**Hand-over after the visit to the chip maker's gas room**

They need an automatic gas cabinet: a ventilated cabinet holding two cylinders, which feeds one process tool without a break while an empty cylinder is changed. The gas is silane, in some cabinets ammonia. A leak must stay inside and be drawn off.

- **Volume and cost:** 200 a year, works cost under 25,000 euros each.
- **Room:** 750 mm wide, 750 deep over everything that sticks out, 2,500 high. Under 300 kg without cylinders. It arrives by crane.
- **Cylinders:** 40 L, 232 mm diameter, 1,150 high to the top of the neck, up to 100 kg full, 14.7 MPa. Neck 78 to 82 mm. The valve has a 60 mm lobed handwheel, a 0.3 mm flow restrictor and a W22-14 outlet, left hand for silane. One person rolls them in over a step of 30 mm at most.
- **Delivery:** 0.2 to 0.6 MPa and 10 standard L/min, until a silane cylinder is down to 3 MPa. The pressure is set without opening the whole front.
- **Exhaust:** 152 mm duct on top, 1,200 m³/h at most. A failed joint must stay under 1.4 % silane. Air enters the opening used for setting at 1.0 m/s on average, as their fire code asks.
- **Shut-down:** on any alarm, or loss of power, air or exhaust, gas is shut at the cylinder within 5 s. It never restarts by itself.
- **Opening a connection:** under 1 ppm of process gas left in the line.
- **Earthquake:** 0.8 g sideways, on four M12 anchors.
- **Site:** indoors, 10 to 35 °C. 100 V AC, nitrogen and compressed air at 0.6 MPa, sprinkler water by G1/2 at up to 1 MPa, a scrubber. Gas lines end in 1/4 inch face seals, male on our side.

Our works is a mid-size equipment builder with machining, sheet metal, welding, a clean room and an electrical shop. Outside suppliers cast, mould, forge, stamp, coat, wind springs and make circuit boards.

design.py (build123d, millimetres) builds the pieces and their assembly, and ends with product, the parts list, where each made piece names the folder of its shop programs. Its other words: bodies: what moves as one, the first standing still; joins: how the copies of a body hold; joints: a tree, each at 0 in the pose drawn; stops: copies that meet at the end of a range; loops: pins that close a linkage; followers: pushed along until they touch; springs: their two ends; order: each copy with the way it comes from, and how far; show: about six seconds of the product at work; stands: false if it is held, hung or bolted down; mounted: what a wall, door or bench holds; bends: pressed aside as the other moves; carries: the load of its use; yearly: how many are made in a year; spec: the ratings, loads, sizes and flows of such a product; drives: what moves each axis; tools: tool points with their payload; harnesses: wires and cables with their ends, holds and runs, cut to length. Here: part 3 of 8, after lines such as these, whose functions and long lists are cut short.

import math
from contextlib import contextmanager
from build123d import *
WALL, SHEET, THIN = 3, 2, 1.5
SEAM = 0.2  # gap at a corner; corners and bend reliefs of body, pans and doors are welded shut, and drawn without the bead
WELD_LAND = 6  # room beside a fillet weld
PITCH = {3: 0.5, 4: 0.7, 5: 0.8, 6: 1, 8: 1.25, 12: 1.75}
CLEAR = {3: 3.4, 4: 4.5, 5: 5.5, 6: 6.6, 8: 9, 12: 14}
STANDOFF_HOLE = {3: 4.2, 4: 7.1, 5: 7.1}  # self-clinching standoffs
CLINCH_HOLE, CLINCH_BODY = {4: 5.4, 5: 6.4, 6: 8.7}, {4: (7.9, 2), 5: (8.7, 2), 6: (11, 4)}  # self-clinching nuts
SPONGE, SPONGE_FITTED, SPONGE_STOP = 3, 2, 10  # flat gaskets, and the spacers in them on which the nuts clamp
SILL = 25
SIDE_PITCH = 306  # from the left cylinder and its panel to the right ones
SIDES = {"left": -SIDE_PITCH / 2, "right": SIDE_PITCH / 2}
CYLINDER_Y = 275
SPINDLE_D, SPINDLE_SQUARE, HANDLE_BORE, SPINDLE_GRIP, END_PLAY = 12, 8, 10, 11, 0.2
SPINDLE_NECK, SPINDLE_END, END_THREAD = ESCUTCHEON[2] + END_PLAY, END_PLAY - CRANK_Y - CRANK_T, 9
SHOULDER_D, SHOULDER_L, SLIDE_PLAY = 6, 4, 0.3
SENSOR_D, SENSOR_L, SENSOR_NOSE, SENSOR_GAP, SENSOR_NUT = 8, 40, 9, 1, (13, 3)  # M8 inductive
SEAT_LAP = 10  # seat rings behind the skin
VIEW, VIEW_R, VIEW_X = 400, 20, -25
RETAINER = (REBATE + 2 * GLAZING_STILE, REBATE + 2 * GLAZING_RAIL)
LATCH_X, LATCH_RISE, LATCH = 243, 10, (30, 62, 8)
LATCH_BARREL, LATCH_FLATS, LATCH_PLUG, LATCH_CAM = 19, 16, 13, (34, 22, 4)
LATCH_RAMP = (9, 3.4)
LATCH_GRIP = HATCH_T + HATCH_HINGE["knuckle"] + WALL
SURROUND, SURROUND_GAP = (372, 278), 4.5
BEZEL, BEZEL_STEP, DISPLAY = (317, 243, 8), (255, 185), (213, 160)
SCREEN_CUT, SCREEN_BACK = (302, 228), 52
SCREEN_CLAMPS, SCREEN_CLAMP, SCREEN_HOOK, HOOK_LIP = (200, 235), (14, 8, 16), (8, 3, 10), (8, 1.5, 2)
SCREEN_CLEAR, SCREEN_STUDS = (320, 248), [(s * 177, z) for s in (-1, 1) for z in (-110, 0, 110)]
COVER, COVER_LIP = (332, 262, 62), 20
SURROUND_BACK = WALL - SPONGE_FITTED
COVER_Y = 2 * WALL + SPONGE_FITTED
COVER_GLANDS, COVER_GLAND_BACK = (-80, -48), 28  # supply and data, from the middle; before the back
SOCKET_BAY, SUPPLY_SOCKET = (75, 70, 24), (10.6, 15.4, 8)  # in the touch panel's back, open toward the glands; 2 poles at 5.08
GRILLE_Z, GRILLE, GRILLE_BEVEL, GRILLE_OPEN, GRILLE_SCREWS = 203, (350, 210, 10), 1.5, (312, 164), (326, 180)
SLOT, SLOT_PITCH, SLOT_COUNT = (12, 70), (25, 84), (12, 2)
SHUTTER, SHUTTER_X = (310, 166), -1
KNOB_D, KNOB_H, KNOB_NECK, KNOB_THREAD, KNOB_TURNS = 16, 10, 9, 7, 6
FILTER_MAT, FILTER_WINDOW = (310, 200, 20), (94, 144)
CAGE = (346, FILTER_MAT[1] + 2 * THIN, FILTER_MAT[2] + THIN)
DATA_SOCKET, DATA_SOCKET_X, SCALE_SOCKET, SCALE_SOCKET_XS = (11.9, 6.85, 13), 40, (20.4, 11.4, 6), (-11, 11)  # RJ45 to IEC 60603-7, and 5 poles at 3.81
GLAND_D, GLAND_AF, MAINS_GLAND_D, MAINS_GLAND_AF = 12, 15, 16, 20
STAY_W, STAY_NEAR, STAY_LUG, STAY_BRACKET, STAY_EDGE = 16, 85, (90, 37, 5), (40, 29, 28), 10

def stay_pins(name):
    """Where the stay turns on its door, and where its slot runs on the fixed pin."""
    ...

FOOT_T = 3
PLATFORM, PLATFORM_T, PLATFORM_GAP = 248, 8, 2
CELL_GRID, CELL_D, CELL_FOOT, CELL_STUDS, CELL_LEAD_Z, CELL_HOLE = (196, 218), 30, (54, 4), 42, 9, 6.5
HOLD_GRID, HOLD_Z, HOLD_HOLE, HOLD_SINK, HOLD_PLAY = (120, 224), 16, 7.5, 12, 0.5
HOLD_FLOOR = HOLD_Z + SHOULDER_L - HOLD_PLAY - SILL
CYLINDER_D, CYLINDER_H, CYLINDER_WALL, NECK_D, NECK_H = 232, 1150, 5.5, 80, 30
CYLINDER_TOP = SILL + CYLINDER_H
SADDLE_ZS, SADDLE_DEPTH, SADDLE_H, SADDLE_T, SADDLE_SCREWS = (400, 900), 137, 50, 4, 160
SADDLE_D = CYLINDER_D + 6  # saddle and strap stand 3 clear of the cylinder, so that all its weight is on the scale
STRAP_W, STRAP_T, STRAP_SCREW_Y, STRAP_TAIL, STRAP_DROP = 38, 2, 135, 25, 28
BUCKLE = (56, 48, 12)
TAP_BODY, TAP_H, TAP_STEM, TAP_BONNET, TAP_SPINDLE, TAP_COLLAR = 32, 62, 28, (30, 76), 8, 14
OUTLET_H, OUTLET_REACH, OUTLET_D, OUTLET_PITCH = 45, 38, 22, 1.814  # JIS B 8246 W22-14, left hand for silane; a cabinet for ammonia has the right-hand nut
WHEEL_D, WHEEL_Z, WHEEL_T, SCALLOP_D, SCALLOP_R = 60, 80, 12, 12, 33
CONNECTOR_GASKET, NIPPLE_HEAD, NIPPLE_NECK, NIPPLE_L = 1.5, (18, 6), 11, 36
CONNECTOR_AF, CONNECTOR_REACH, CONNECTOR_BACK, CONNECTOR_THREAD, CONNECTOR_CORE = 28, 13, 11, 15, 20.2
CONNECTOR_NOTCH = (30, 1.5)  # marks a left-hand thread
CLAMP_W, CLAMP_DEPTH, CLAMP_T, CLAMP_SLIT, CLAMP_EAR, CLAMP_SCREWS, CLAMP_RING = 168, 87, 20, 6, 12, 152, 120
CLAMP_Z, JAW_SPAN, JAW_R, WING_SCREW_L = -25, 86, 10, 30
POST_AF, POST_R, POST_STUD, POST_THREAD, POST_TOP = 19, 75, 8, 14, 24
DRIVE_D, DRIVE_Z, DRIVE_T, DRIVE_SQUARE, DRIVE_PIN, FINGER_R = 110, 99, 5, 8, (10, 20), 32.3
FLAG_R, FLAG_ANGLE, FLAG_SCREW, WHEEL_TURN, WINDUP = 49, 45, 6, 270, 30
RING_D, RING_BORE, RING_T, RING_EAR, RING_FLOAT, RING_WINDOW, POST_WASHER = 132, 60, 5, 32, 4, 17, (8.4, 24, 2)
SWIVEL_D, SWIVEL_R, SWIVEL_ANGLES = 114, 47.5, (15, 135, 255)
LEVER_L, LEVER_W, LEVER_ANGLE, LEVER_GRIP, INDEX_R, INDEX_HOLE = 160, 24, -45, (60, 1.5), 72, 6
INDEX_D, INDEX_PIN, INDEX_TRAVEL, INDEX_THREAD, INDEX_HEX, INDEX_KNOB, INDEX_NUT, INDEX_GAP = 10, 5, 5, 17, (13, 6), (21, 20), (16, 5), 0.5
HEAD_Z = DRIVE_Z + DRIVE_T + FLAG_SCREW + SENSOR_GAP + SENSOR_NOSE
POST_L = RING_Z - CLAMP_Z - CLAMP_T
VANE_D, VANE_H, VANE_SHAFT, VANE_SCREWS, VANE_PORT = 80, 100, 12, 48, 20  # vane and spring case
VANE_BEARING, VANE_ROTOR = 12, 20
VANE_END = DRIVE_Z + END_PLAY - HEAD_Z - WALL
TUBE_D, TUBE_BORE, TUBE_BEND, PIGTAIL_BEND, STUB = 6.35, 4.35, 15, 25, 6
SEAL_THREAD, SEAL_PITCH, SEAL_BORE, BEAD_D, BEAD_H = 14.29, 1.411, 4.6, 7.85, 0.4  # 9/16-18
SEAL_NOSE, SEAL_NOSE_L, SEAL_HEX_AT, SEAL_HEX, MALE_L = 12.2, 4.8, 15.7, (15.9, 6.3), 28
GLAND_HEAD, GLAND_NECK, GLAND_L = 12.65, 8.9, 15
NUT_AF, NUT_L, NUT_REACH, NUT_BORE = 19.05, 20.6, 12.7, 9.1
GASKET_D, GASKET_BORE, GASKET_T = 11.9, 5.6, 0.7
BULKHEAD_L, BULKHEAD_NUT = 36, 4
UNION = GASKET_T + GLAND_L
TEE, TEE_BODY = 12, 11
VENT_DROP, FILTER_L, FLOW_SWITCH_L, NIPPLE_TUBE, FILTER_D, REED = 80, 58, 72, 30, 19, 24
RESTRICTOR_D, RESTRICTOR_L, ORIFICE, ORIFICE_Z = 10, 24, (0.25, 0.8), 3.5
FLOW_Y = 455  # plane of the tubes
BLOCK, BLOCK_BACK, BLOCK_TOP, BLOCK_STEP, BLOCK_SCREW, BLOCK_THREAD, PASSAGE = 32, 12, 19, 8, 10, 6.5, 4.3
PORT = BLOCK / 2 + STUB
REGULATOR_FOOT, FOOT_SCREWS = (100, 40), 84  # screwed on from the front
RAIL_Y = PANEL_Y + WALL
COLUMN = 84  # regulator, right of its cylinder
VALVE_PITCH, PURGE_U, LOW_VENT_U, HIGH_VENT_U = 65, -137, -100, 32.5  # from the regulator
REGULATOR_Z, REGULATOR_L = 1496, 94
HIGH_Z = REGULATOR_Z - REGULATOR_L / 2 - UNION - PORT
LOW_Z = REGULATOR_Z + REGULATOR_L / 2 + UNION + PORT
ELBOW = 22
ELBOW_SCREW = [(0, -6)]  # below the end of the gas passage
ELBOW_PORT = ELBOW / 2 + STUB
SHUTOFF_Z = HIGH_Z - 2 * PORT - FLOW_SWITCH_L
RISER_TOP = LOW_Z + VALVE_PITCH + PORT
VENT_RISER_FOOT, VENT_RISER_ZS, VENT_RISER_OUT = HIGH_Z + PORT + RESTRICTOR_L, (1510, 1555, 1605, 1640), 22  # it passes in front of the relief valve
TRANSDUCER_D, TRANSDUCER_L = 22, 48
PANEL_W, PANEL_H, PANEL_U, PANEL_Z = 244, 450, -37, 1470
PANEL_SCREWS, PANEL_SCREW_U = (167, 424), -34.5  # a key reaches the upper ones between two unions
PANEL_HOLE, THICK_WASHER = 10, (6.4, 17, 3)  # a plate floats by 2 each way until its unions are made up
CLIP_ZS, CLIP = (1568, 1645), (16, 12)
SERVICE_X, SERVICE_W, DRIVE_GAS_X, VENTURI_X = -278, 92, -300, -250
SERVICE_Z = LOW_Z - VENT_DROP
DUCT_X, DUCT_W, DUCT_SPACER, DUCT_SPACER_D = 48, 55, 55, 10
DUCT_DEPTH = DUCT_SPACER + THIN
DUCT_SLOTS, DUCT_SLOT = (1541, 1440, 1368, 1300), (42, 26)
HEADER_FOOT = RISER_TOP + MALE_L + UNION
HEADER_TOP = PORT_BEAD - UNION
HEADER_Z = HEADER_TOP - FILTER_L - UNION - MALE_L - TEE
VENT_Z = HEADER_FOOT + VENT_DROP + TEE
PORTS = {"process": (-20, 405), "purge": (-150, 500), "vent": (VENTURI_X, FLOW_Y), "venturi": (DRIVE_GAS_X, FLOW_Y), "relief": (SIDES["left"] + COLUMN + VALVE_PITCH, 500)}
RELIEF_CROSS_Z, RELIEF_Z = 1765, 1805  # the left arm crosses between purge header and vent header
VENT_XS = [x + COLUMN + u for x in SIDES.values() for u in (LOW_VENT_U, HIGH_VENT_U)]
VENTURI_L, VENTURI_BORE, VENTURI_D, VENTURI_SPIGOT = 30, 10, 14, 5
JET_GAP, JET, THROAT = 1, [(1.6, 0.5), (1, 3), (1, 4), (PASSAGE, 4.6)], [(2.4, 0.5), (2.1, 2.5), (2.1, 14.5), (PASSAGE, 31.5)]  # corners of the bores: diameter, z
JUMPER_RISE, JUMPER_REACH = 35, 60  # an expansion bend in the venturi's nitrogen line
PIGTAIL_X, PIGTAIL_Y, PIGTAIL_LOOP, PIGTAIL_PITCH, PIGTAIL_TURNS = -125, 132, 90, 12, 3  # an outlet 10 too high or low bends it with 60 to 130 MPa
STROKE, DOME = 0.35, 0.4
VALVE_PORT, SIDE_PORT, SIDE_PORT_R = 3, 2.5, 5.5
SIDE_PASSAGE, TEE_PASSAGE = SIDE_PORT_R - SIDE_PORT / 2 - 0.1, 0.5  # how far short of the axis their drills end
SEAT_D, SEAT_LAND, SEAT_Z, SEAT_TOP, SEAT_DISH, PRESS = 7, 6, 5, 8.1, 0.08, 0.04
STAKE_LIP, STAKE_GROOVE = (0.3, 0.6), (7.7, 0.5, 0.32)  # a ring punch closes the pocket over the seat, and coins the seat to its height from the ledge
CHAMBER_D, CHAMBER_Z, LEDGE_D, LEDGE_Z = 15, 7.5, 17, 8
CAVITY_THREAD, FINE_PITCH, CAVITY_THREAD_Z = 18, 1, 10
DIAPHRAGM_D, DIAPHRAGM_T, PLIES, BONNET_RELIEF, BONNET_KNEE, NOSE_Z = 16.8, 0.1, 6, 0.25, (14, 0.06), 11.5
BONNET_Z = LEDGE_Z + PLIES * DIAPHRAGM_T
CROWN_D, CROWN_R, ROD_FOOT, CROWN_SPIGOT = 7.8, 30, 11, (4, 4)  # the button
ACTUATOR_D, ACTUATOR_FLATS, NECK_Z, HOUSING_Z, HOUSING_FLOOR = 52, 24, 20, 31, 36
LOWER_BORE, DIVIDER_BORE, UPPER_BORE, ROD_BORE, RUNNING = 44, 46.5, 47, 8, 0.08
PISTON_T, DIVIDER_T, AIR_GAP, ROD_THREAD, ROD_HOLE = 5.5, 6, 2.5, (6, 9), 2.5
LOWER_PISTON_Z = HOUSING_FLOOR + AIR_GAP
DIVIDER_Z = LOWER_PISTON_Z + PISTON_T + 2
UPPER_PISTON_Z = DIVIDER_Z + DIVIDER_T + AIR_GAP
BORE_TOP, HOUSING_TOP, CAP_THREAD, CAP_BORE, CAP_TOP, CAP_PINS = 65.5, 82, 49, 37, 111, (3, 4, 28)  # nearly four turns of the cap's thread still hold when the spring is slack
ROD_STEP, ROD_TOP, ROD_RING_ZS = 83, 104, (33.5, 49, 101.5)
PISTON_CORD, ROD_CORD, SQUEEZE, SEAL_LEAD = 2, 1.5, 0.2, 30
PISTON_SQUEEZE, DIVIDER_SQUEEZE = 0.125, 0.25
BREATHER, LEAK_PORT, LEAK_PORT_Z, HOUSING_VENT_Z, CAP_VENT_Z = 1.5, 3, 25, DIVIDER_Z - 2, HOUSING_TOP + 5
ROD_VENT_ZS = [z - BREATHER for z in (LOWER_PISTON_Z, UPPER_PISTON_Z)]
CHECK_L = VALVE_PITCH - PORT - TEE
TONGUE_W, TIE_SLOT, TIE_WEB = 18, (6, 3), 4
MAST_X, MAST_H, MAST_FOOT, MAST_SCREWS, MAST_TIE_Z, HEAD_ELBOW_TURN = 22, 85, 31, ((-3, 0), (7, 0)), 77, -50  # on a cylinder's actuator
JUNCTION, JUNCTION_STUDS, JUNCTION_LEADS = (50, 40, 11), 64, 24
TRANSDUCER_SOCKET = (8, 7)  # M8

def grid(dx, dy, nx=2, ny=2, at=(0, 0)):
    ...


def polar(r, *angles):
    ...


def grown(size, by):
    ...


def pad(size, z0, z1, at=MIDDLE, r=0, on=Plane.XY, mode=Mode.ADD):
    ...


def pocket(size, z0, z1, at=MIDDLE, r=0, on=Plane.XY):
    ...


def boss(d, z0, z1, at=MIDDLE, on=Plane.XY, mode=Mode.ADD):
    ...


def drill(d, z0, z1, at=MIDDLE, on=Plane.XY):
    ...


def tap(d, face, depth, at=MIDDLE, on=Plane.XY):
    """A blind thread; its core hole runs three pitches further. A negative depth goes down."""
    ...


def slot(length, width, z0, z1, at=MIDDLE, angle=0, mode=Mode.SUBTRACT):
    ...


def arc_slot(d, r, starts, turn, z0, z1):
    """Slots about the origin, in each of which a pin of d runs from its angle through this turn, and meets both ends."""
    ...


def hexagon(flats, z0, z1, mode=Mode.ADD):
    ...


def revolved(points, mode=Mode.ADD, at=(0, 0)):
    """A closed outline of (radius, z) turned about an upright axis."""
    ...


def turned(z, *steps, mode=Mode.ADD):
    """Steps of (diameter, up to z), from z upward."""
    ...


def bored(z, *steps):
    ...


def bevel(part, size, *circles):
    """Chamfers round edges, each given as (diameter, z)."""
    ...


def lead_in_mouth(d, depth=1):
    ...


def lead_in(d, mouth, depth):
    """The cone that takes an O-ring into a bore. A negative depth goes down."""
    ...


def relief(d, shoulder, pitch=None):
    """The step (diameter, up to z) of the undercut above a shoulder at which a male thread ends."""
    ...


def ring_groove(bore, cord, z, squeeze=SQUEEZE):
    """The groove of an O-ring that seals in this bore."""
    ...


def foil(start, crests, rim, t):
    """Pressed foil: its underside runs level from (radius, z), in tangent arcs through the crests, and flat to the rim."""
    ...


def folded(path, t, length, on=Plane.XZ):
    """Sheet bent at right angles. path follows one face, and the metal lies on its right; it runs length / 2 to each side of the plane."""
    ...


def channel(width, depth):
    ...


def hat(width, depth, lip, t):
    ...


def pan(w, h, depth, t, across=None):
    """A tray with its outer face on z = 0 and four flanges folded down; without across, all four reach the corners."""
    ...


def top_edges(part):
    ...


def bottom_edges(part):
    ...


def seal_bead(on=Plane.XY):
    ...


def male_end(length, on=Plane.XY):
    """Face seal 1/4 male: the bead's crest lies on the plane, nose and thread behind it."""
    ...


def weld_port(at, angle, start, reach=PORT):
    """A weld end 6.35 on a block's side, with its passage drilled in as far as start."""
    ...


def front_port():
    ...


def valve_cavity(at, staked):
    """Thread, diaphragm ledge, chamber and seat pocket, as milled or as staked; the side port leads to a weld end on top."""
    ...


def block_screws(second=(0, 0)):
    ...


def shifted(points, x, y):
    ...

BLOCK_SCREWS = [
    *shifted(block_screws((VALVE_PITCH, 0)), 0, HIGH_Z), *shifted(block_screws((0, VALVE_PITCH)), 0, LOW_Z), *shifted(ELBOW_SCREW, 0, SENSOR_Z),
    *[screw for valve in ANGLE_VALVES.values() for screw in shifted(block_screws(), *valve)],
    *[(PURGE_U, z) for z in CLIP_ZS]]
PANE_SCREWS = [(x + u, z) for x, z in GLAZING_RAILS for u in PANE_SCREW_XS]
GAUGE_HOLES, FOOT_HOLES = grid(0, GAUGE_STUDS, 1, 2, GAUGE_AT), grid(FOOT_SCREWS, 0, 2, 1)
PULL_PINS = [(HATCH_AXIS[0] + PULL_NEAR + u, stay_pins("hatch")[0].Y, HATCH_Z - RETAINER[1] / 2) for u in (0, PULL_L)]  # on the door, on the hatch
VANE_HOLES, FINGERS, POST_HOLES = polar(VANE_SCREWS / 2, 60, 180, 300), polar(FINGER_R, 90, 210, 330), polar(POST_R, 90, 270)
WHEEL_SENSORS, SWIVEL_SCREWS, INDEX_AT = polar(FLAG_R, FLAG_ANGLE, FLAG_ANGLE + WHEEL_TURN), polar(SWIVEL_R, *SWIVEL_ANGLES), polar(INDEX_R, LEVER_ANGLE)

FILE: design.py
def make_pane_retainer():
    with BuildPart() as retainer:
        pad(RETAINER, -SHEET, 0, [(VIEW_X, 0)], 4)
        pocket((VIEW + 4, VIEW + 4), -SHEET, 0, [(VIEW_X, 0)], VIEW_R + 2)
        drill(CLEAR[4], -SHEET, 0, PANE_SCREWS)
        lugs = [(stay_pins("hatch")[0].X, RETAINER[1] / 2), (PULL_PINS[1][0], -RETAINER[1] / 2)]
        pocket(grown((STAY_LUG[0], 0), WELD_LAND), -SHEET, 0, lugs, 2)  # clears the beads at the lugs
    return retainer.part


def make_hatch_latch_body():
    behind = LATCH_GRIP - END_PLAY
    with BuildPart() as body:
        boss(LATCH_BARREL, -behind, 0)
        pad((LATCH_BARREL, LATCH_FLATS), -behind, 0, mode=Mode.INTERSECT)
        pad(LATCH, 0, LATCH[2], [(0, -LATCH_RISE)], 4)
        chamfer(top_edges(body), 1.5)
        pocket((LATCH[0] - 7, 9), 1.5, LATCH[2], [(0, 8 - LATCH_RISE - LATCH[1] / 2)], 2)  # finger pull
        drill(LATCH_PLUG + 0.1, -behind, LATCH[2])
    return body.part


def make_hatch_latch_cam():
    reach, wide, thick = LATCH_CAM
    with BuildPart() as plug:
        slot(reach + wide / 2, wide, -LATCH_GRIP - thick, -LATCH_GRIP, [((reach - wide / 2) / 2, 0)], mode=Mode.ADD)
        chamfer(top_edges(plug), *LATCH_RAMP, reference=plug.faces().sort_by(Axis.Z)[-1])  # draws the hatch onto its gasket
        boss(LATCH_PLUG, -LATCH_GRIP - thick, LATCH[2])
        pocket((2.3, 7.8), -6, LATCH[2])  # keyway
    return plug.part


def make_hatch_latch_nut():
    return plain_nut(LATCH_BARREL, 22, 3)


# ======== Touch panel ========
def screen_ring(size, t, r, stud):
    with BuildPart() as ring:
        pad(size, -t, 0, r=r)
        pocket(SCREEN_CLEAR, -t, 0, r=3)
        drill(stud, -t, 0, SCREEN_STUDS)
    return ring.part


def make_screen_seat():
    return screen_ring(grown(SURROUND, SURROUND_GAP + SEAT_LAP), WALL, 3, 6)


def make_screen_gasket():
    return screen_ring(grown(SURROUND, SURROUND_GAP - 0.5), SPONGE, 8, SPONGE_STOP)


def make_screen_surround():
    with BuildPart() as surround:
        pad(SURROUND, 0, WALL, r=4)
        pocket(SCREEN_CUT, 0, WALL, r=1)
    return surround.part


def make_touch_panel():
    with BuildPart() as housing:
        pad(BEZEL, 0, BEZEL[2], r=8)
        fillet(top_edges(housing), 3)
        pocket(BEZEL_STEP, BEZEL[2] - 2, BEZEL[2], r=4)
        pocket(grown(DISPLAY, 1.5), BEZEL[2] - 4, BEZEL[2])
        pad(grown(SCREEN_CUT, -0.5), -SCREEN_BACK, 0, r=2)
        pocket(SOCKET_BAY, -SCREEN_BACK, SOCKET_BAY[2] - SCREEN_BACK, [((SOCKET_BAY[0] - SCREEN_CUT[0]) / 2, sum(COVER_GLANDS) / 2)])
        wall, behind = SOCKET_BAY[0] - SCREEN_CUT[0] / 2, COVER_Y + COVER[2] - COVER_GLAND_BACK - SURROUND_BACK + WALL
        for socket, y in zip((SUPPLY_SOCKET, DATA_SOCKET), COVER_GLANDS):
            pocket(socket, wall, wall + socket[2], [(y, -behind)], on=Plane.YZ)
        end, across = -WALL - SCREEN_CLAMP[2], SCREEN_CLAMPS[1] - SCREEN_CLAMP[1]  # undercut slots for the clamps
        pocket(SCREEN_HOOK, end, HOOK_LIP[2] - SCREEN_HOOK[2], grid(SCREEN_CLAMPS[0], across - SCREEN_HOOK[1]))
        pocket(HOOK_LIP, end - HOOK_LIP[2], end, grid(SCREEN_CLAMPS[0], across - 2 * SCREEN_HOOK[1] + HOOK_LIP[1]))
    return housing.part


def make_touch_screen():
    with BuildPart() as screen:
        pad(DISPLAY, BEZEL[2] - 4, BEZEL[2] - 2.5)
    return screen.part


def make_screen_clamp():
    with BuildPart() as clamp:
        pad(SCREEN_CLAMP, -SCREEN_CLAMP[2], -6)
        pad(SCREEN_HOOK, -SCREEN_CLAMP[2], -SCREEN_HOOK[2], [(0, -(SCREEN_CLAMP[1] + SCREEN_HOOK[1]) / 2)])
        pad(HOOK_LIP, -SCREEN_CLAMP[2] - HOOK_LIP[2], -SCREEN_CLAMP[2], [(0, (HOOK_LIP[1] - SCREEN_CLAMP[1]) / 2 - SCREEN_HOOK[1])])
        drill(4, -SCREEN_CLAMP[2], 0)  # its screw bears on the surround
    return clamp.part


def make_screen_cover():
    w, h, depth = COVER
    with BuildPart() as cover:
        pan(w, h, depth, THIN, hat(w, depth, COVER_LIP, THIN))
        pad((THIN, h - 2 * THIN - 2 * SEAM), 2 * THIN - depth, -2 * THIN, grid(w - THIN, 0, 2, 1))
        drill(CLEAR[4], -depth, 0, SCREEN_STUDS)
        drill(GLAND_D + SEAM, w / 2 - THIN, w / 2, [(z, -COVER_GLAND_BACK) for z in COVER_GLANDS], Plane.YZ)
    return cover.part


# ======== Intake register ========
def make_grille_frame():
    with BuildPart() as frame:
        pad(GRILLE, 0, GRILLE[2], r=5)
        chamfer(top_edges(frame), GRILLE_BEVEL)
        pocket(GRILLE_OPEN, 0, GRILLE[2], r=2)
        drill(CLEAR[4], 0, GRILLE[2], grid(*GRILLE_SCREWS))
    return frame.part


def make_grille_plate():
    with BuildPart() as plate:
        pad(GRILLE, 0, THIN, r=5)
        pocket(SLOT, 0, THIN, grid(*SLOT_PITCH, *SLOT_COUNT), 2)
        slot(SLOT[0] + CLEAR[4], CLEAR[4], 0, THIN)
        drill(CLEAR[4], 0, THIN, grid(*GRILLE_SCREWS))
    return plate.part


def make_shutter():
    with BuildPart() as shutter:
        pad(SHUTTER, -SHEET, 0, r=4)
        pocket(SLOT, -SHEET, 0, grid(*SLOT_PITCH, *SLOT_COUNT, (-SLOT[0] / 2, 0)), 2)
        drill(CLEAR[4], -SHEET, 0)
    return shutter.part


def make_shutter_knob():
    with BuildPart() as knob:
        turned(-KNOB_THREAD, (4, 0), (KNOB_NECK, KNOB_H - 4), (KNOB_D, KNOB_H))
        chamfer(top_edges(knob), 0.8)
    return knob.part


def make_shutter_keeper():
    with BuildPart() as keeper:
        pad(CAGE, -THIN, 0, r=3)
        pocket(FILTER_WINDOW, -THIN, 0, grid(FILTER_WINDOW[0] + 6, 0, 3, 1), 4)
        drill(CLEAR[4], -THIN, 0, grid(*GRILLE_SCREWS))
    return keeper.part


def make_filter_mat():
    with BuildPart() as mat:
        pad(FILTER_MAT, -FILTER_MAT[2], 0)
        fillet(bottom_edges(mat), THIN)
    return mat.part


def make_filter_cage():
    wide, depth = FILTER_MAT[0] + 2 * THIN, CAGE[2]
    with BuildPart() as cage:
        pan(wide, CAGE[1], depth, THIN, hat(wide, depth, (CAGE[0] - wide) / 2, THIN))
        pocket((CAGE[0], 4 * THIN), -depth, 0, [(0, -CAGE[1] / 2)])  # open at the top, where the mat slides out
        pocket(grown(FILTER_WINDOW, -3), -THIN, 0, grid(FILTER_WINDOW[0] + 6, 0, 3, 1), 4)
        drill(CLEAR[4], -depth, 0, grid(*GRILLE_SCREWS))
    return cage.part


# ======== Scales, restraints and cylinders ========
def make_load_cell():
    with BuildPart() as cell:
        slot(CELL_FOOT[0], CELL_D + 2, 0, CELL_FOOT[1], mode=Mode.ADD)
        turned(0, (CELL_D, SILL - WALL - PLATFORM_T - 2), (12, SILL - WALL - PLATFORM_T), (6, SILL - WALL - 2))
        drill(CLEAR[4], 0, CELL_FOOT[1], grid(CELL_STUDS, 0, 2, 1))
    return cell.part


def make_cell_junction():
    with BuildPart() as junction:
        pad(JUNCTION, 0, JUNCTION[2], r=3)
        slot(JUNCTION_STUDS + 12, 12, 0, FOOT_T, mode=Mode.ADD)
        drill(CLEAR[4], 0, FOOT_T, grid(JUNCTION_STUDS, 0, 2, 1))
    return junction.part


def make_scale_platform(sunk=True):
    with BuildPart() as platform:
        pad((PLATFORM, PLATFORM), -PLATFORM_T, 0, r=8)
        drill(CELL_HOLE, -PLATFORM_T, 0, grid(*CELL_GRID))
        drill(HOLD_HOLE, -PLATFORM_T, 0, grid(*HOLD_GRID))
        if sunk:
            drill(HOLD_SINK, HOLD_FLOOR, 0, grid(*HOLD_GRID))
    return platform.part


def make_saddle():
    """About the cylinder's axis, its top on z = 0."""
    back = RAIL_Y - CYLINDER_Y
    with BuildPart() as saddle:
        folded(channel(SADDLE_D, SADDLE_H), SADDLE_T, SADDLE_DEPTH - 2 * SADDLE_T, Plane.XZ.offset(SADDLE_DEPTH / 2 + SADDLE_T - back))
        folded([(back - 4 * SADDLE_T, 0), (back, 0), (back, -SADDLE_H)], SADDLE_T, SADDLE_D - 4 * SADDLE_T, Plane.YZ)
        drill(SADDLE_D, -SADDLE_T, 0)
        drill(CLEAR[6], -back, SADDLE_T - back, grid(SADDLE_SCREWS, 0, 2, 1, (0, -STRAP_DROP)), Plane.XZ)
        drill(CLINCH_HOLE[6], -SADDLE_D, SADDLE_D, [(STRAP_SCREW_Y, -STRAP_DROP)], Plane.YZ)
    return saddle.part


def make_strap():
    with BuildPart() as strap:
        with BuildSketch():
            for r, mode in ((SADDLE_D / 2 + STRAP_T, Mode.ADD), (SADDLE_D / 2, Mode.SUBTRACT)):
                Circle(r, mode=mode)
                Rectangle(2 * r, STRAP_SCREW_Y + STRAP_TAIL, align=(Align.CENTER, Align.MIN), mode=mode)
        extrude(amount=STRAP_W / 2, both=True)
        drill(CLEAR[6], -SADDLE_D, SADDLE_D, [(STRAP_SCREW_Y, 0)], Plane.YZ)
    return strap.part


def make_strap_buckle():
    r = SADDLE_D / 2 + STRAP_T
    with BuildPart() as buckle:
        pad(BUCKLE, r - 4, r + BUCKLE[2], r=5, on=Plane.XZ)
        drill(2 * r, -BUCKLE[1], BUCKLE[1])
        pocket(grown(BUCKLE, -5), r + 3, r + BUCKLE[2], r=2, on=Plane.XZ)
        pad((BUCKLE[0] / 2, STRAP_W - 2), r + 3, r + BUCKLE[2] + 2, [(6, 0)], 2, Plane.XZ)  # cam lever
    return buckle.part


def make_cylinder():
    r, shoulder = CYLINDER_D / 2, CYLINDER_H - NECK_H - math.sqrt(CYLINDER_D**2 - NECK_D**2) / 2
    with BuildPart() as cylinder:
        for radius, foot, mode in ((r, 0, Mode.ADD), (r - CYLINDER_WALL, 2 * CYLINDER_WALL, Mode.SUBTRACT)):
            with BuildSketch(Plane.XZ):
                with BuildLine():
                    FilletPolyline((0, foot), (radius, foot), (radius, shoulder), radius=15)
                    CenterArc((0, shoulder), radius, 0, 90)
                    Line((0, shoulder + radius), (0, foot))
                make_face()
                if mode == Mode.ADD:
                    Rectangle(NECK_D / 2, CYLINDER_H, align=Align.MIN)
            revolve(axis=Axis.Z, mode=mode)
        drill(TAP_STEM, shoulder, CYLINDER_H)
    return cylinder.part


def make_cylinder_valve():
    outlet = [(0, OUTLET_H)]
    with BuildPart() as valve:
        pad((TAP_BODY, TAP_BODY), 0, TAP_H, r=4)
        turned(-22, (TAP_STEM, TAP_H), TAP_BONNET)
        boss(OUTLET_D, -OUTLET_REACH, 0, outlet, Plane.YZ)
        drill(PASSAGE, -OUTLET_REACH, 3, outlet, Plane.YZ)
        drill(PASSAGE - 1, -22, OUTLET_H)
        bored(TAP_H - 6, (TAP_COLLAR + 0.1, TAP_H + END_PLAY), (TAP_SPINDLE + 0.1, TAP_BONNET[1]))
    return valve.part

def make_handwheel():
    with BuildPart() as wheel:
        turned(TAP_H - 6, (TAP_COLLAR, TAP_H), (TAP_SPINDLE, WHEEL_Z), (WHEEL_D, WHEEL_Z + WHEEL_T))
        drill(SCALLOP_D, WHEEL_Z, WHEEL_Z + WHEEL_T, polar(SCALLOP_R, *range(30, 360, 60)))
    return wheel.part


def make_neck_clamp(hole):
    """One half. Both screws come from the front: the front half's ears have clearance holes, the rear half's have threads."""
    with BuildPart() as clamp:
        with BuildSketch():
            Circle(CLAMP_RING / 2)
            Rectangle(CLAMP_W, CLAMP_SLIT + 2 * CLAMP_EAR)
            SlotOverall(2 * CLAMP_DEPTH, 2 * (CLAMP_DEPTH - POST_R), rotation=90)
            fillet([v for v in vertices() if abs(math.hypot(v.X, v.Y) - CLAMP_RING / 2) < 0.01], 4.5)
            split(bisect_by=Plane.XZ.offset(-CLAMP_SLIT / 2), keep=Keep.BOTTOM)
        extrude(amount=CLAMP_T)
        with BuildSketch() as jaw:
            Rectangle(NECK_D, NECK_D, rotation=45)
            Rectangle(JAW_SPAN, JAW_SPAN, mode=Mode.INTERSECT)
            fillet(jaw.vertices(), JAW_R)
        extrude(amount=CLAMP_T, mode=Mode.SUBTRACT)
        drill(hole, -CLAMP_DEPTH, 0, grid(CLAMP_SCREWS, 0, 2, 1, (0, CLAMP_T / 2)), Plane.XZ)
        drill(POST_STUD, 0, CLAMP_T, [(0, POST_R)])
    return clamp.part


def make_actuator_post():
    neck = -2 * PITCH[POST_STUD]
    with BuildPart() as post:
        hexagon(POST_AF, 0, POST_L)
        turned(-POST_THREAD, (POST_STUD, neck), relief(POST_STUD, POST_L), (POST_STUD, POST_L + POST_TOP))
        chamfer(bottom_edges(post) + top_edges(post), 0.7)
    return post.part


def make_head_ring():
    """The actuator plate turns on it. The plunger's pin rides on its lobe, and drops into the hole when the spring is wound."""
    with BuildPart() as ring:
        with BuildSketch():
            Circle(RING_D / 2)
            SlotCenterToCenter(2 * POST_R, RING_EAR, rotation=90)
            with BuildLine(mode=Mode.PRIVATE):
                track = CenterArc((0, 0), RING_D / 2, LEVER_ANGLE, WINDUP)
            SlotArc(track, RING_EAR)
        extrude(amount=RING_T)
        drill(RING_BORE, 0, RING_T)
        drill(POST_STUD + 2 * RING_FLOAT, 0, RING_T, POST_HOLES)
        drill(5, 0, RING_T, SWIVEL_SCREWS)
        drill(INDEX_HOLE, 0, RING_T, INDEX_AT)
        arc_slot(RING_WINDOW, FLAG_R, (FLAG_ANGLE, FLAG_ANGLE + WHEEL_TURN), WINDUP, 0, RING_T)  # for the sensors and their nuts
    return ring.part


def make_actuator_plate():
    with BuildPart() as plate:
        boss(SWIVEL_D, 0, WALL)
        slot(LEVER_L, LEVER_W, 0, WALL, polar(LEVER_L / 2, LEVER_ANGLE), LEVER_ANGLE, Mode.ADD)
        drill(VANE_SHAFT + 2, 0, WALL)
        drill(CLEAR[4], 0, WALL, VANE_HOLES)
        drill(SENSOR_D + 0.5, 0, WALL, WHEEL_SENSORS)
        drill(INDEX_D + 0.5, 0, WALL, INDEX_AT)
        arc_slot(SHOULDER_D, SWIVEL_R, SWIVEL_ANGLES, -WINDUP, 0, WALL)
    return plate.part


def make_lever_grip():
    """Along x, about the actuator's axis."""
    length, wall = LEVER_GRIP
    with BuildPart() as grip:
        slot(2 * (LEVER_L + wall), LEVER_W + 2 * wall, -wall, WALL + wall, mode=Mode.ADD)
        fillet(top_edges(grip) + bottom_edges(grip), wall)
        slot(2 * LEVER_L, LEVER_W, 0, WALL)
        split(bisect_by=Plane.YZ.offset(LEVER_L - length))
    return grip.part


def make_index_body():
    with BuildPart() as body:
        boss(INDEX_D, -INDEX_THREAD, 0)
        chamfer(bottom_edges(body), 0.6)
        hexagon(INDEX_HEX[0], 0, INDEX_HEX[1])
        drill(INDEX_PIN + RUNNING, -INDEX_THREAD, INDEX_HEX[1])
    return body.part


def make_index_pin():
    (d, high), low = INDEX_KNOB, INDEX_HEX[1]
    with BuildPart() as pin:
        turned(-INDEX_THREAD - INDEX_TRAVEL, (INDEX_PIN, low), (INDEX_HEX[0], low + high / 2), (d, low + high))
        chamfer(bottom_edges(pin), 0.4)
        fillet(top_edges(pin), 5)
    return pin.part


def make_vane_actuator():
    with BuildPart() as case:
        boss(VANE_D, 0, VANE_H)
        chamfer(top_edges(case), 3)
        bored(0, (VANE_SHAFT + 0.1, VANE_BEARING), (VANE_ROTOR + 0.1, VANE_H - VANE_BEARING))
        tap(4, 0, 7, VANE_HOLES)
        tap(5, VANE_H, -6, [(-VANE_PORT, 0)])
        tap(4, VANE_H, -7, MAST_SCREWS)
    return case.part


def make_loom_mast():
    """Takes the pull of the head's loom off the fitting and the sensors; the loom is tied upright to its outer face."""
    with BuildPart() as mast:
        folded([(MAST_X, MAST_H), (MAST_X, 0), (MAST_X - MAST_FOOT, 0)], SHEET, TONGUE_W)
        fillet(top_edges(mast).filter_by(Axis.X), 3)
        pocket(TIE_SLOT[::-1], 0, MAST_X, grid(TIE_WEB + TIE_SLOT[1], 0, 2, 1, (0, MAST_TIE_Z)), 1, Plane.YZ)
        drill(CLEAR[4], 0, SHEET, MAST_SCREWS)
    return mast.part


def make_vane_shaft():
    shoulder = DRIVE_Z + DRIVE_T - HEAD_Z - WALL
    with BuildPart() as shaft:
        turned(shoulder, (VANE_SHAFT, VANE_BEARING), (VANE_ROTOR, VANE_H - VANE_BEARING))
        pad((DRIVE_SQUARE, DRIVE_SQUARE), VANE_END, shoulder)
        tap(4, VANE_END, END_THREAD)
    return shaft.part


def make_drive_plate():
    """Round, so that nothing sweeps past the posts."""
    with BuildPart() as plate:
        boss(DRIVE_D, 0, DRIVE_T)
        pocket((DRIVE_SQUARE + 0.1, DRIVE_SQUARE + 0.1), 0, DRIVE_T)
        drill(DRIVE_PIN[0], 0, DRIVE_T, FINGERS)
        drill(FLAG_SCREW, 0, DRIVE_T, WHEEL_SENSORS[:1])  # a screw's head is the flag for the shut and open sensors
    return plate.part


def make_connector_gasket():
    return washer(PASSAGE + 1, NIPPLE_HEAD[0], CONNECTOR_GASKET)


def make_connector_nipple():
    with BuildPart() as nipple:
        turned(0, NIPPLE_HEAD, (NIPPLE_NECK, NIPPLE_L - 2 * STUB), (TUBE_D, NIPPLE_L))
        bevel(nipple, 0.5, (NIPPLE_HEAD[0], 0), NIPPLE_HEAD, (NIPPLE_NECK, NIPPLE_L - 2 * STUB))
        drill(PASSAGE, 0, NIPPLE_L)
    return nipple.part


def make_connector_nut():
    root, wide = CONNECTOR_NOTCH
    with BuildPart() as nut:
        boss(CONNECTOR_AF + 5, -CONNECTOR_REACH, CONNECTOR_BACK)
        chamfer(top_edges(nut) + bottom_edges(nut), 3)
        hexagon(CONNECTOR_AF, -CONNECTOR_REACH, CONNECTOR_BACK, Mode.INTERSECT)
        revolved([(root / 2, 0), (CONNECTOR_AF, 0), (CONNECTOR_AF, -wide), (root / 2, -wide)], Mode.SUBTRACT)
        bored(-CONNECTOR_REACH, (OUTLET_D, CONNECTOR_THREAD - CONNECTOR_REACH), (CONNECTOR_CORE, NIPPLE_HEAD[1]), (NIPPLE_NECK + 0.5, CONNECTOR_BACK))  # W22-14, left hand
        drill(BREATHER, 0, CONNECTOR_AF, [(0, NIPPLE_HEAD[1] - 2)], Plane.XZ)  # for the leak test
    return nut.part


# ======== Gas panels ========
def make_panel_plate():
    """x from the regulator's column, y from the floor."""
    with BuildPart() as plate:
        pad((PANEL_W, PANEL_H), -WALL, 0, [(PANEL_U, PANEL_Z)], 4)
        drill(PANEL_HOLE, -WALL, 0, grid(*PANEL_SCREWS, at=(PANEL_SCREW_U, PANEL_Z)))
        drill(CLEAR[4], -WALL, 0, BLOCK_SCREWS)
        drill(STANDOFF_HOLE[5], -WALL, 0, shifted(FOOT_HOLES, 0, REGULATOR_Z))
    return plate.part


def make_regulator_foot():
    with BuildPart() as foot:
        pad(REGULATOR_FOOT, -WALL, 0, r=4)
        drill(CLEAR[5], -WALL, 0, [*block_screws(), *FOOT_HOLES])
    return foot.part


def make_service_plate():
    with BuildPart() as plate:
        pad((SERVICE_W, PANEL_H), -WALL, 0, r=4)
        drill(PANEL_HOLE, -WALL, 0, grid(0, PANEL_SCREWS[1], 1, 2))
        drill(CLEAR[4], -WALL, 0, shifted(block_screws(), DRIVE_GAS_X - SERVICE_X, SERVICE_Z - PANEL_Z))
    return plate.part


def make_line_duct():
    with BuildPart() as duct:
        folded(channel(DUCT_W, DUCT_DEPTH), THIN, PANEL_H)
        pocket(DUCT_SLOT, -THIN, 0, [(0, z - PANEL_Z) for z in DUCT_SLOTS], 4)
        drill(CLEAR[6], -THIN, 0, grid(0, PANEL_SCREWS[1], 1, 2))
    return duct.part


def make_duct_grommet():
    with BuildPart() as grommet:
        pad(DUCT_SLOT, -THIN, 0, r=4)
        for z in (-2 * THIN, 0):
            pad(grown(DUCT_SLOT, THIN), z, z + THIN, r=4 + THIN)
        pocket(grown(DUCT_SLOT, -1), -2 * THIN, THIN, r=3)
    return grommet.part


def valve_body(angle, staked):
    """One valve, with the port under its seat at this angle."""
    with BuildPart() as body:
        pad((BLOCK, BLOCK), -BLOCK_BACK, BLOCK_TOP)
        valve_cavity((0, 0), staked)
        weld_port((0, 0), angle, -PASSAGE / 2)
        tap(4, -BLOCK_BACK, BLOCK_THREAD, block_screws())
    return body.part


def make_angle_valve_body(staked=True):
    return valve_body(0, staked)


def make_shutoff_valve_body(staked=True):
    return valve_body(180, staked)


def make_high_pressure_block(staked=True):
    """Isolation and vent valve on one passage, which the inlet, the purge line and the transducer join."""
    vent = (VALVE_PITCH, 0)
    with BuildPart() as block:
        pad((BLOCK + VALVE_PITCH, BLOCK), -BLOCK_BACK, BLOCK_TOP, [(VALVE_PITCH / 2, 0)])
        weld_port((0, 0), 180, -VALVE_PITCH - PASSAGE)
        for at in ((0, 0), vent):
            weld_port(at, 270, TEE_PASSAGE)
            valve_cavity(at, staked)
        tap(4, -BLOCK_BACK, BLOCK_THREAD, block_screws(vent))
    return block.part


def make_low_pressure_block(staked=True):
    """Outlet valve above a cross for the transducer, the vent line and the relief valve."""
    outlet = (0, VALVE_PITCH)
    with BuildPart() as block:
        pad((BLOCK, BLOCK + VALVE_PITCH), -BLOCK_BACK, BLOCK_STEP, [(0, VALVE_PITCH / 2)])
        pad((BLOCK, BLOCK), BLOCK_STEP, BLOCK_TOP, [outlet])
        weld_port((0, 0), 270, TEE_PASSAGE - VALVE_PITCH)
        for angle in (0, 180):
            weld_port((0, 0), angle, TEE_PASSAGE)
        front_port()
        valve_cavity(outlet, staked)
        tap(4, -BLOCK_BACK, BLOCK_THREAD, block_screws(outlet))
    return block.part


def make_sensor_elbow():
    with BuildPart() as elbow:
        pad((ELBOW, ELBOW), -BLOCK_BACK, BLOCK_STEP)
        weld_port((0, 0), 90, -PASSAGE / 2, ELBOW_PORT)
        front_port()
        tap(4, -BLOCK_BACK, BLOCK_THREAD, ELBOW_SCREW)
    return elbow.part


def make_transducer():
    with BuildPart() as transducer:
        hexagon(NUT_AF, -NUT_REACH, NUT_L - NUT_REACH)
        turned(0, (GLAND_NECK, 11), (TRANSDUCER_D, TRANSDUCER_L))
        drill(SEAL_THREAD, -NUT_REACH, BEAD_H)  # face seal 1/4 female
        seal_bead()
        drill(SEAL_BORE, 0, 14)
        boss(TRANSDUCER_SOCKET[0], TRANSDUCER_L, TRANSDUCER_L + TRANSDUCER_SOCKET[1])  # M8 socket, IEC 61076-2-104
    return transducer.part


def inline_body(length, d, stub):
    turned(0, (TUBE_D, stub), (d, length - stub), (TUBE_D, length))
    drill(TUBE_BORE, 0, length)


def make_gas_filter():
    with BuildPart() as can:
        inline_body(FILTER_L, FILTER_D, 14)
    return can.part


def make_flow_switch():
    with BuildPart() as switch:
        pad((14, 30), -REED, 0, [(0, FLOW_SWITCH_L / 2)], 2, Plane.XZ)  # reed capsule
        inline_body(FLOW_SWITCH_L, 22, 12)
    return switch.part


def make_vent_restrictor():
    d, length = ORIFICE
    with BuildPart() as restrictor:
        turned(0, (TUBE_D, STUB), (RESTRICTOR_D, RESTRICTOR_L - STUB), (TUBE_D, RESTRICTOR_L))
        bevel(restrictor, 0.5, (RESTRICTOR_D, STUB), (RESTRICTOR_D, RESTRICTOR_L - STUB))
        bored(0, (PASSAGE, ORIFICE_Z), (d, ORIFICE_Z + length), (PASSAGE, RESTRICTOR_L))
    return restrictor.part


def make_tube_clip():
    with BuildPart() as clip:
        pad(CLIP, -BLOCK_BACK, 5, r=2)
        drill(TUBE_D, -CLIP[1], CLIP[1], on=Plane.XZ)
        pocket((TUBE_D - 0.8, CLIP[1]), 0, 5)
        drill(4, -BLOCK_BACK, 7 - BLOCK_BACK)
    return clip.part


def make_weld_tee():
    """Run along z, branch along x."""
    with BuildPart() as tee:
        Box(TEE_BODY, TEE_BODY, TEE_BODY)
        boss(TUBE_D, -TEE, TEE)
        boss(TUBE_D, 0, TEE, on=Plane.YZ)
        drill(TUBE_BORE, -TEE, TEE)
        drill(PASSAGE, 0, TEE, on=Plane.YZ)
    return tee.part


def make_weld_elbow():
    """Legs along z and x."""
    with BuildPart() as elbow:
        Box(TEE_BODY, TEE_BODY, TEE_BODY)
        for leg in (Plane.XY, Plane.YZ):
            boss(TUBE_D, 0, TEE, on=leg)
        drill(TUBE_BORE, -TUBE_BORE / 2, TEE)
        drill(PASSAGE, 0, TEE, on=Plane.YZ)
    return elbow.part


def make_male_connector():
    with BuildPart() as male:
        male_end(SEAL_HEX_AT)
        hexagon(SEAL_HEX[0], SEAL_HEX_AT, SEAL_HEX_AT + SEAL_HEX[1])
        boss(TUBE_D, SEAL_HEX_AT, MALE_L)
        drill(SEAL_BORE, 0, MALE_L)
    return male.part


def make_seal_gland():
    with BuildPart() as gland:
        turned(BEAD_H, (GLAND_HEAD, SEAL_NOSE_L), (GLAND_NECK, GLAND_L - STUB), (TUBE_D, GLAND_L))
        seal_bead()
        drill(SEAL_BORE, 0, GLAND_L)
    return gland.part


def make_seal_nut():
    with BuildPart() as nut:
        hexagon(NUT_AF, -NUT_REACH, NUT_L - NUT_REACH)
        bored(-NUT_REACH, (SEAL_THREAD, SEAL_NOSE_L), (NUT_BORE, NUT_L - NUT_REACH))
    return nut.part


def make_port_cap():
    with BuildPart() as cap:
        hexagon(NUT_AF, -NUT_REACH, NUT_L - NUT_REACH)
        drill(SEAL_THREAD, -NUT_REACH, BEAD_H)
        seal_bead()
    return cap.part


def make_seal_gasket():
    return washer(GASKET_BORE, GASKET_D, GASKET_T)


def make_bulkhead_union():
    top = BULKHEAD_L + SEAL_HEX[1] + SEAL_HEX_AT
    with BuildPart() as union:
        male_end(BULKHEAD_L)
        hexagon(NUT_AF, BULKHEAD_L, BULKHEAD_L + SEAL_HEX[1])
        male_end(SEAL_HEX_AT, Plane((0, 0, top), z_dir=(0, 0, -1)))
        drill(SEAL_BORE, 0, top)
    return union.part


def make_bulkhead_nut():
    return plain_nut(SEAL_THREAD, NUT_AF, BULKHEAD_NUT)


# ======== Venturi: along z, about its suction port ========
def make_venturi_body():
    with BuildPart() as body:
        pad((ELBOW, ELBOW), -VENTURI_L / 2, VENTURI_L / 2)
        drill(VENTURI_BORE, -VENTURI_L / 2, VENTURI_L / 2)
        weld_port((0, 0), 0, 0, ELBOW_PORT)
    return body.part


def venturi_insert(end, bores):
    tip, spigot, fit = JET_GAP / 2, VENTURI_L / 2 - VENTURI_SPIGOT, VENTURI_BORE - RUNNING / 2
    with BuildPart() as insert:
        turned(tip, (TUBE_D, spigot), (fit, VENTURI_L / 2), (VENTURI_D, end - 2 * STUB), (TUBE_D, end))
        bevel(insert, 1.3, (TUBE_D, tip))
        bevel(insert, 0.5, (fit, spigot), (VENTURI_D, end - 2 * STUB))
        revolved([(0, tip), *[(d / 2, z) for d, z in bores], (PASSAGE / 2, end), (0, end)], Mode.SUBTRACT)
    return insert.part


def make_venturi_nozzle():
    return venturi_insert(VENT_Z - HEADER_FOOT - TUBES["Vent link"], JET)


def make_venturi_diffuser():
    return venturi_insert(HEADER_TOP - VENT_Z, THROAT)


# ======== Tubes ========
TUBES = {  # straight lengths between weld ends
    "Purge link": -PURGE_U - 2 * PORT, "Vent link": -LOW_VENT_U - 2 * PORT, "Tube nipple": NIPPLE_TUBE,
    "Purge riser": RISER_TOP - HIGH_Z - PORT - CHECK_L, "Short riser": VALVE_PITCH,
    "Relief riser": RISER_TOP - LOW_Z - TEE, "Relief outlet tube": HEADER_TOP - RELIEF_Z - TEE,
    "Check tail": VENT_DROP - CHECK_L, "Venturi riser": RISER_TOP - SERVICE_Z - PORT - CHECK_L,
    "Suction tube": VENT_XS[0] - 3 * TEE - VENTURI_X - ELBOW_PORT,
    "Short vent span": VENT_XS[1] - VENT_XS[0] - 2 * TEE, "Long vent span": VENT_XS[2] - VENT_XS[1] - 2 * TEE,
    "Purge inlet tube": HEADER_TOP - HEADER_Z - NIPPLE_TUBE - 3 * TEE}


def header_arm(port, side, u):
    """From a panel's union up, out of the panel's plane, and along to the tee under a roof port."""
    x, y, rise = PORTS[port][0] - SIDES[side] - COLUMN - u, PORTS[port][1] - FLOW_Y, HEADER_Z - HEADER_FOOT
    return [(0, 0, 0), (0, 0, rise), (0, y, rise), (x - math.copysign(TEE, x), y, rise)]


def pigtail_path():
    """From the cylinder's axis at the height of its outlet: a rising coil, then along the panel to the inlet filter."""
    back, rise, near = FLOW_Y - CYLINDER_Y, SHUTOFF_Z - CYLINDER_TOP - OUTLET_H, PIGTAIL_X + PIGTAIL_LOOP
    loop = [(PIGTAIL_X, PIGTAIL_Y), (near, PIGTAIL_Y), (near, PIGTAIL_Y - PIGTAIL_LOOP), (PIGTAIL_X, PIGTAIL_Y - PIGTAIL_LOOP)]
    return [(-OUTLET_REACH - CONNECTOR_GASKET - NIPPLE_L, 0, 0), (PIGTAIL_X, 0, 0), *[(*loop[i % 4], PIGTAIL_PITCH * i / 4) for i in range(4 * PIGTAIL_TURNS + 2)],
            (near, back, rise), (COLUMN + VALVE_PITCH - PORT - MALE_L - UNION - FILTER_L, back, rise)]


def jumper_path():
    top = HEADER_TOP - HEADER_FOOT
    return [(0, 0, 0), (0, 0, JUMPER_RISE), (0, -JUMPER_REACH, JUMPER_RISE), (0, -JUMPER_REACH, top - JUMPER_RISE), (0, 0, top - JUMPER_RISE), (0, 0, top)]


def vent_riser_path():
    u, (a, b, c, d) = HIGH_VENT_U - VALVE_PITCH, [z - VENT_RISER_FOOT for z in VENT_RISER_ZS]
    return [(0, 0, 0), (0, 0, a), (u, -VENT_RISER_OUT, b), (u, -VENT_RISER_OUT, c), (u, 0, d), (u, 0, RISER_TOP - VENT_RISER_FOOT)]


def relief_arm(side):
    """From a panel's union up and back: the left arm ends under the tee, the right one at its branch."""
    y, cross, tee = PORTS["relief"][1] - FLOW_Y, RELIEF_CROSS_Z - HEADER_FOOT, RELIEF_Z - HEADER_FOOT
    rise, end = (cross, (0, y, tee - TEE)) if side == "left" else (tee, (TEE - SIDE_PITCH, y, tee))
    return [(0, 0, 0), (0, 0, rise), (0, y, rise), end]


BENT_TUBES = {  # corners of the centre line
    "Left process arm": header_arm("process", "left", 0), "Right process arm": header_arm("process", "right", 0),
    "Left purge arm": header_arm("purge", "left", PURGE_U), "Right purge arm": header_arm("purge", "right", PURGE_U),
    "Left relief arm": relief_arm("left"), "Right relief arm": relief_arm("right"), "Vent riser": vent_riser_path(),
    "Vent bend": [(0, 0, 0), (0, 0, VENT_Z - HEADER_FOOT), (VENT_XS[2] + TEE + CHECK_L - VENT_XS[3], 0, VENT_Z - HEADER_FOOT)],
    "Venturi feed": [(PORT, 0, 0), (VENTURI_X - DRIVE_GAS_X, 0, 0), (VENTURI_X - DRIVE_GAS_X, 0, RISER_TOP - SERVICE_Z)],
    "Venturi inlet tube": jumper_path(), "Pigtail": pigtail_path()}


def make_straight_tube(name):
    return washer(TUBE_BORE, TUBE_D, TUBES[name])


def make_bent_tube(name, radius=TUBE_BEND):
    points = BENT_TUBES[name]
    with BuildPart() as tube:
        with BuildLine():
            FilletPolyline(*points, radius=radius)
        with BuildSketch(Plane(points[0], z_dir=Vector(points[1]) - Vector(points[0]))):
            Circle(TUBE_D / 2)
            Circle(TUBE_BORE / 2, mode=Mode.SUBTRACT)
        sweep()
    return tube.part


def make_pigtail():
    return make_bent_tube("Pigtail", PIGTAIL_BEND)


# ======== Diaphragm valve. Pilot air runs down the rods and comes out under each piston. ========
def make_valve_seat():
    """Dished to the button's crown."""
    port, rim, (lip, high) = VALVE_PORT / 2, SEAT_D / 2 + PRESS, STAKE_LIP
    with BuildPart() as seat:
        revolved([(port, SEAT_Z), (rim, SEAT_Z), (rim, CHAMBER_Z - high), (rim - lip, CHAMBER_Z), (SEAT_LAND / 2, SEAT_TOP), (port, SEAT_TOP - SEAT_DISH)])
        chamfer(bottom_edges(seat), 0.2)
    return seat.part


def make_valve_diaphragm():
    """The free dome; the shut valve's button is drawn into it."""
    with BuildPart() as diaphragm:
        foil((0, LEDGE_Z + DOME), [(CHAMBER_D / 2, LEDGE_Z)], DIAPHRAGM_D / 2, DIAPHRAGM_T)
    return diaphragm.part


def make_valve_button():
    d, length = CROWN_SPIGOT
    with BuildPart() as button:
        turned(BONNET_Z - 1, (CROWN_D, ROD_FOOT), (d + 2 * PRESS, ROD_FOOT + length))
        chamfer(top_edges(button), 0.3)
        with Locations((0, 0, BONNET_Z + CROWN_R)):
            Sphere(CROWN_R, mode=Mode.INTERSECT)
    return button.part


def make_valve_bonnet():
    """Its rim clamps the foils, and its cone backs them against the gas."""
    with BuildPart() as bonnet:
        revolved([(CHAMBER_D / 2, BONNET_Z), (DIAPHRAGM_D / 2, BONNET_Z), (DIAPHRAGM_D / 2, NOSE_Z), (ROD_BORE / 2 + 0.1, NOSE_Z),
                  (ROD_BORE / 2 + 0.1, BONNET_Z + BONNET_RELIEF), (BONNET_KNEE[0] / 2, BONNET_Z + BONNET_KNEE[1])])
    return bonnet.part


def make_actuator_housing():
    """The divider falls through the upper bore to a short seat of its own, from which a push on the lower piston's rod frees it."""
    undercut, seat_top = NECK_Z - 2 * FINE_PITCH, DIVIDER_Z + DIVIDER_T + 1
    to_thread_core, to_upper_bore = (CAP_THREAD - FINE_PITCH - UPPER_BORE) / lead_in_mouth(0), (UPPER_BORE - DIVIDER_BORE) / lead_in_mouth(0)
    with BuildPart() as housing:
        turned(NOSE_Z, (CAVITY_THREAD, undercut), relief(CAVITY_THREAD, undercut, FINE_PITCH))
        hexagon(ACTUATOR_FLATS, NECK_Z, HOUSING_Z)
        boss(ACTUATOR_D, HOUSING_Z, HOUSING_TOP)
        bevel(housing, 0.7, (CAVITY_THREAD, NOSE_Z), (ACTUATOR_D, HOUSING_Z))
        bored(NOSE_Z, (ROD_BORE, HOUSING_FLOOR), (LOWER_BORE, DIVIDER_Z), (DIVIDER_BORE, seat_top), (UPPER_BORE, BORE_TOP),
              (CAP_THREAD + 0.2, BORE_TOP + 2 * FINE_PITCH), (CAP_THREAD, HOUSING_TOP))
        for d, mouth, depth in ((ROD_BORE, HOUSING_FLOOR, 1), (LOWER_BORE, DIVIDER_Z, 0.7), (DIVIDER_BORE, seat_top, to_upper_bore), (UPPER_BORE, BORE_TOP, to_thread_core)):
            lead_in(d, mouth, -depth)
        drill(LEAK_PORT, 0, ACTUATOR_D, [(0, LEAK_PORT_Z)], Plane.XZ)  # vents the back of the diaphragm
        drill(BREATHER, 0, ACTUATOR_D, [(0, HOUSING_VENT_Z)], Plane.XZ)
    return housing.part


def make_lower_piston():
    rod, skirt, crown, top = ROD_BORE - RUNNING, LOWER_BORE - 2 * RUNNING, LOWER_PISTON_Z + PISTON_T, UPPER_PISTON_Z + ROD_THREAD[1]
    with BuildPart() as piston:
        turned(ROD_FOOT, (rod, LOWER_PISTON_Z), (skirt, crown), (rod, UPPER_PISTON_Z), relief(ROD_THREAD[0], UPPER_PISTON_Z), (ROD_THREAD[0], top))
        bevel(piston, 0.3, (rod, ROD_FOOT), (skirt, LOWER_PISTON_Z), (skirt, crown))
        chamfer(top_edges(piston), 0.7)
        ring_groove(LOWER_BORE, PISTON_CORD, LOWER_PISTON_Z + PISTON_T / 2, PISTON_SQUEEZE)
        for z in ROD_RING_ZS[:2]:
            ring_groove(ROD_BORE, ROD_CORD, z)
        drill(CROWN_SPIGOT[0], ROD_FOOT, ROD_FOOT + CROWN_SPIGOT[1] + 1)
        drill(ROD_HOLE, HOUSING_FLOOR, top)
        drill(BREATHER, 0, ROD_BORE, [(0, z) for z in ROD_VENT_ZS], Plane.XZ)
        drill(LEAK_PORT, -ROD_BORE, ROD_BORE, [(0, LEAK_PORT_Z)], Plane.XZ)  # a pin through the leak port holds it while the upper piston is screwed on
    return piston.part
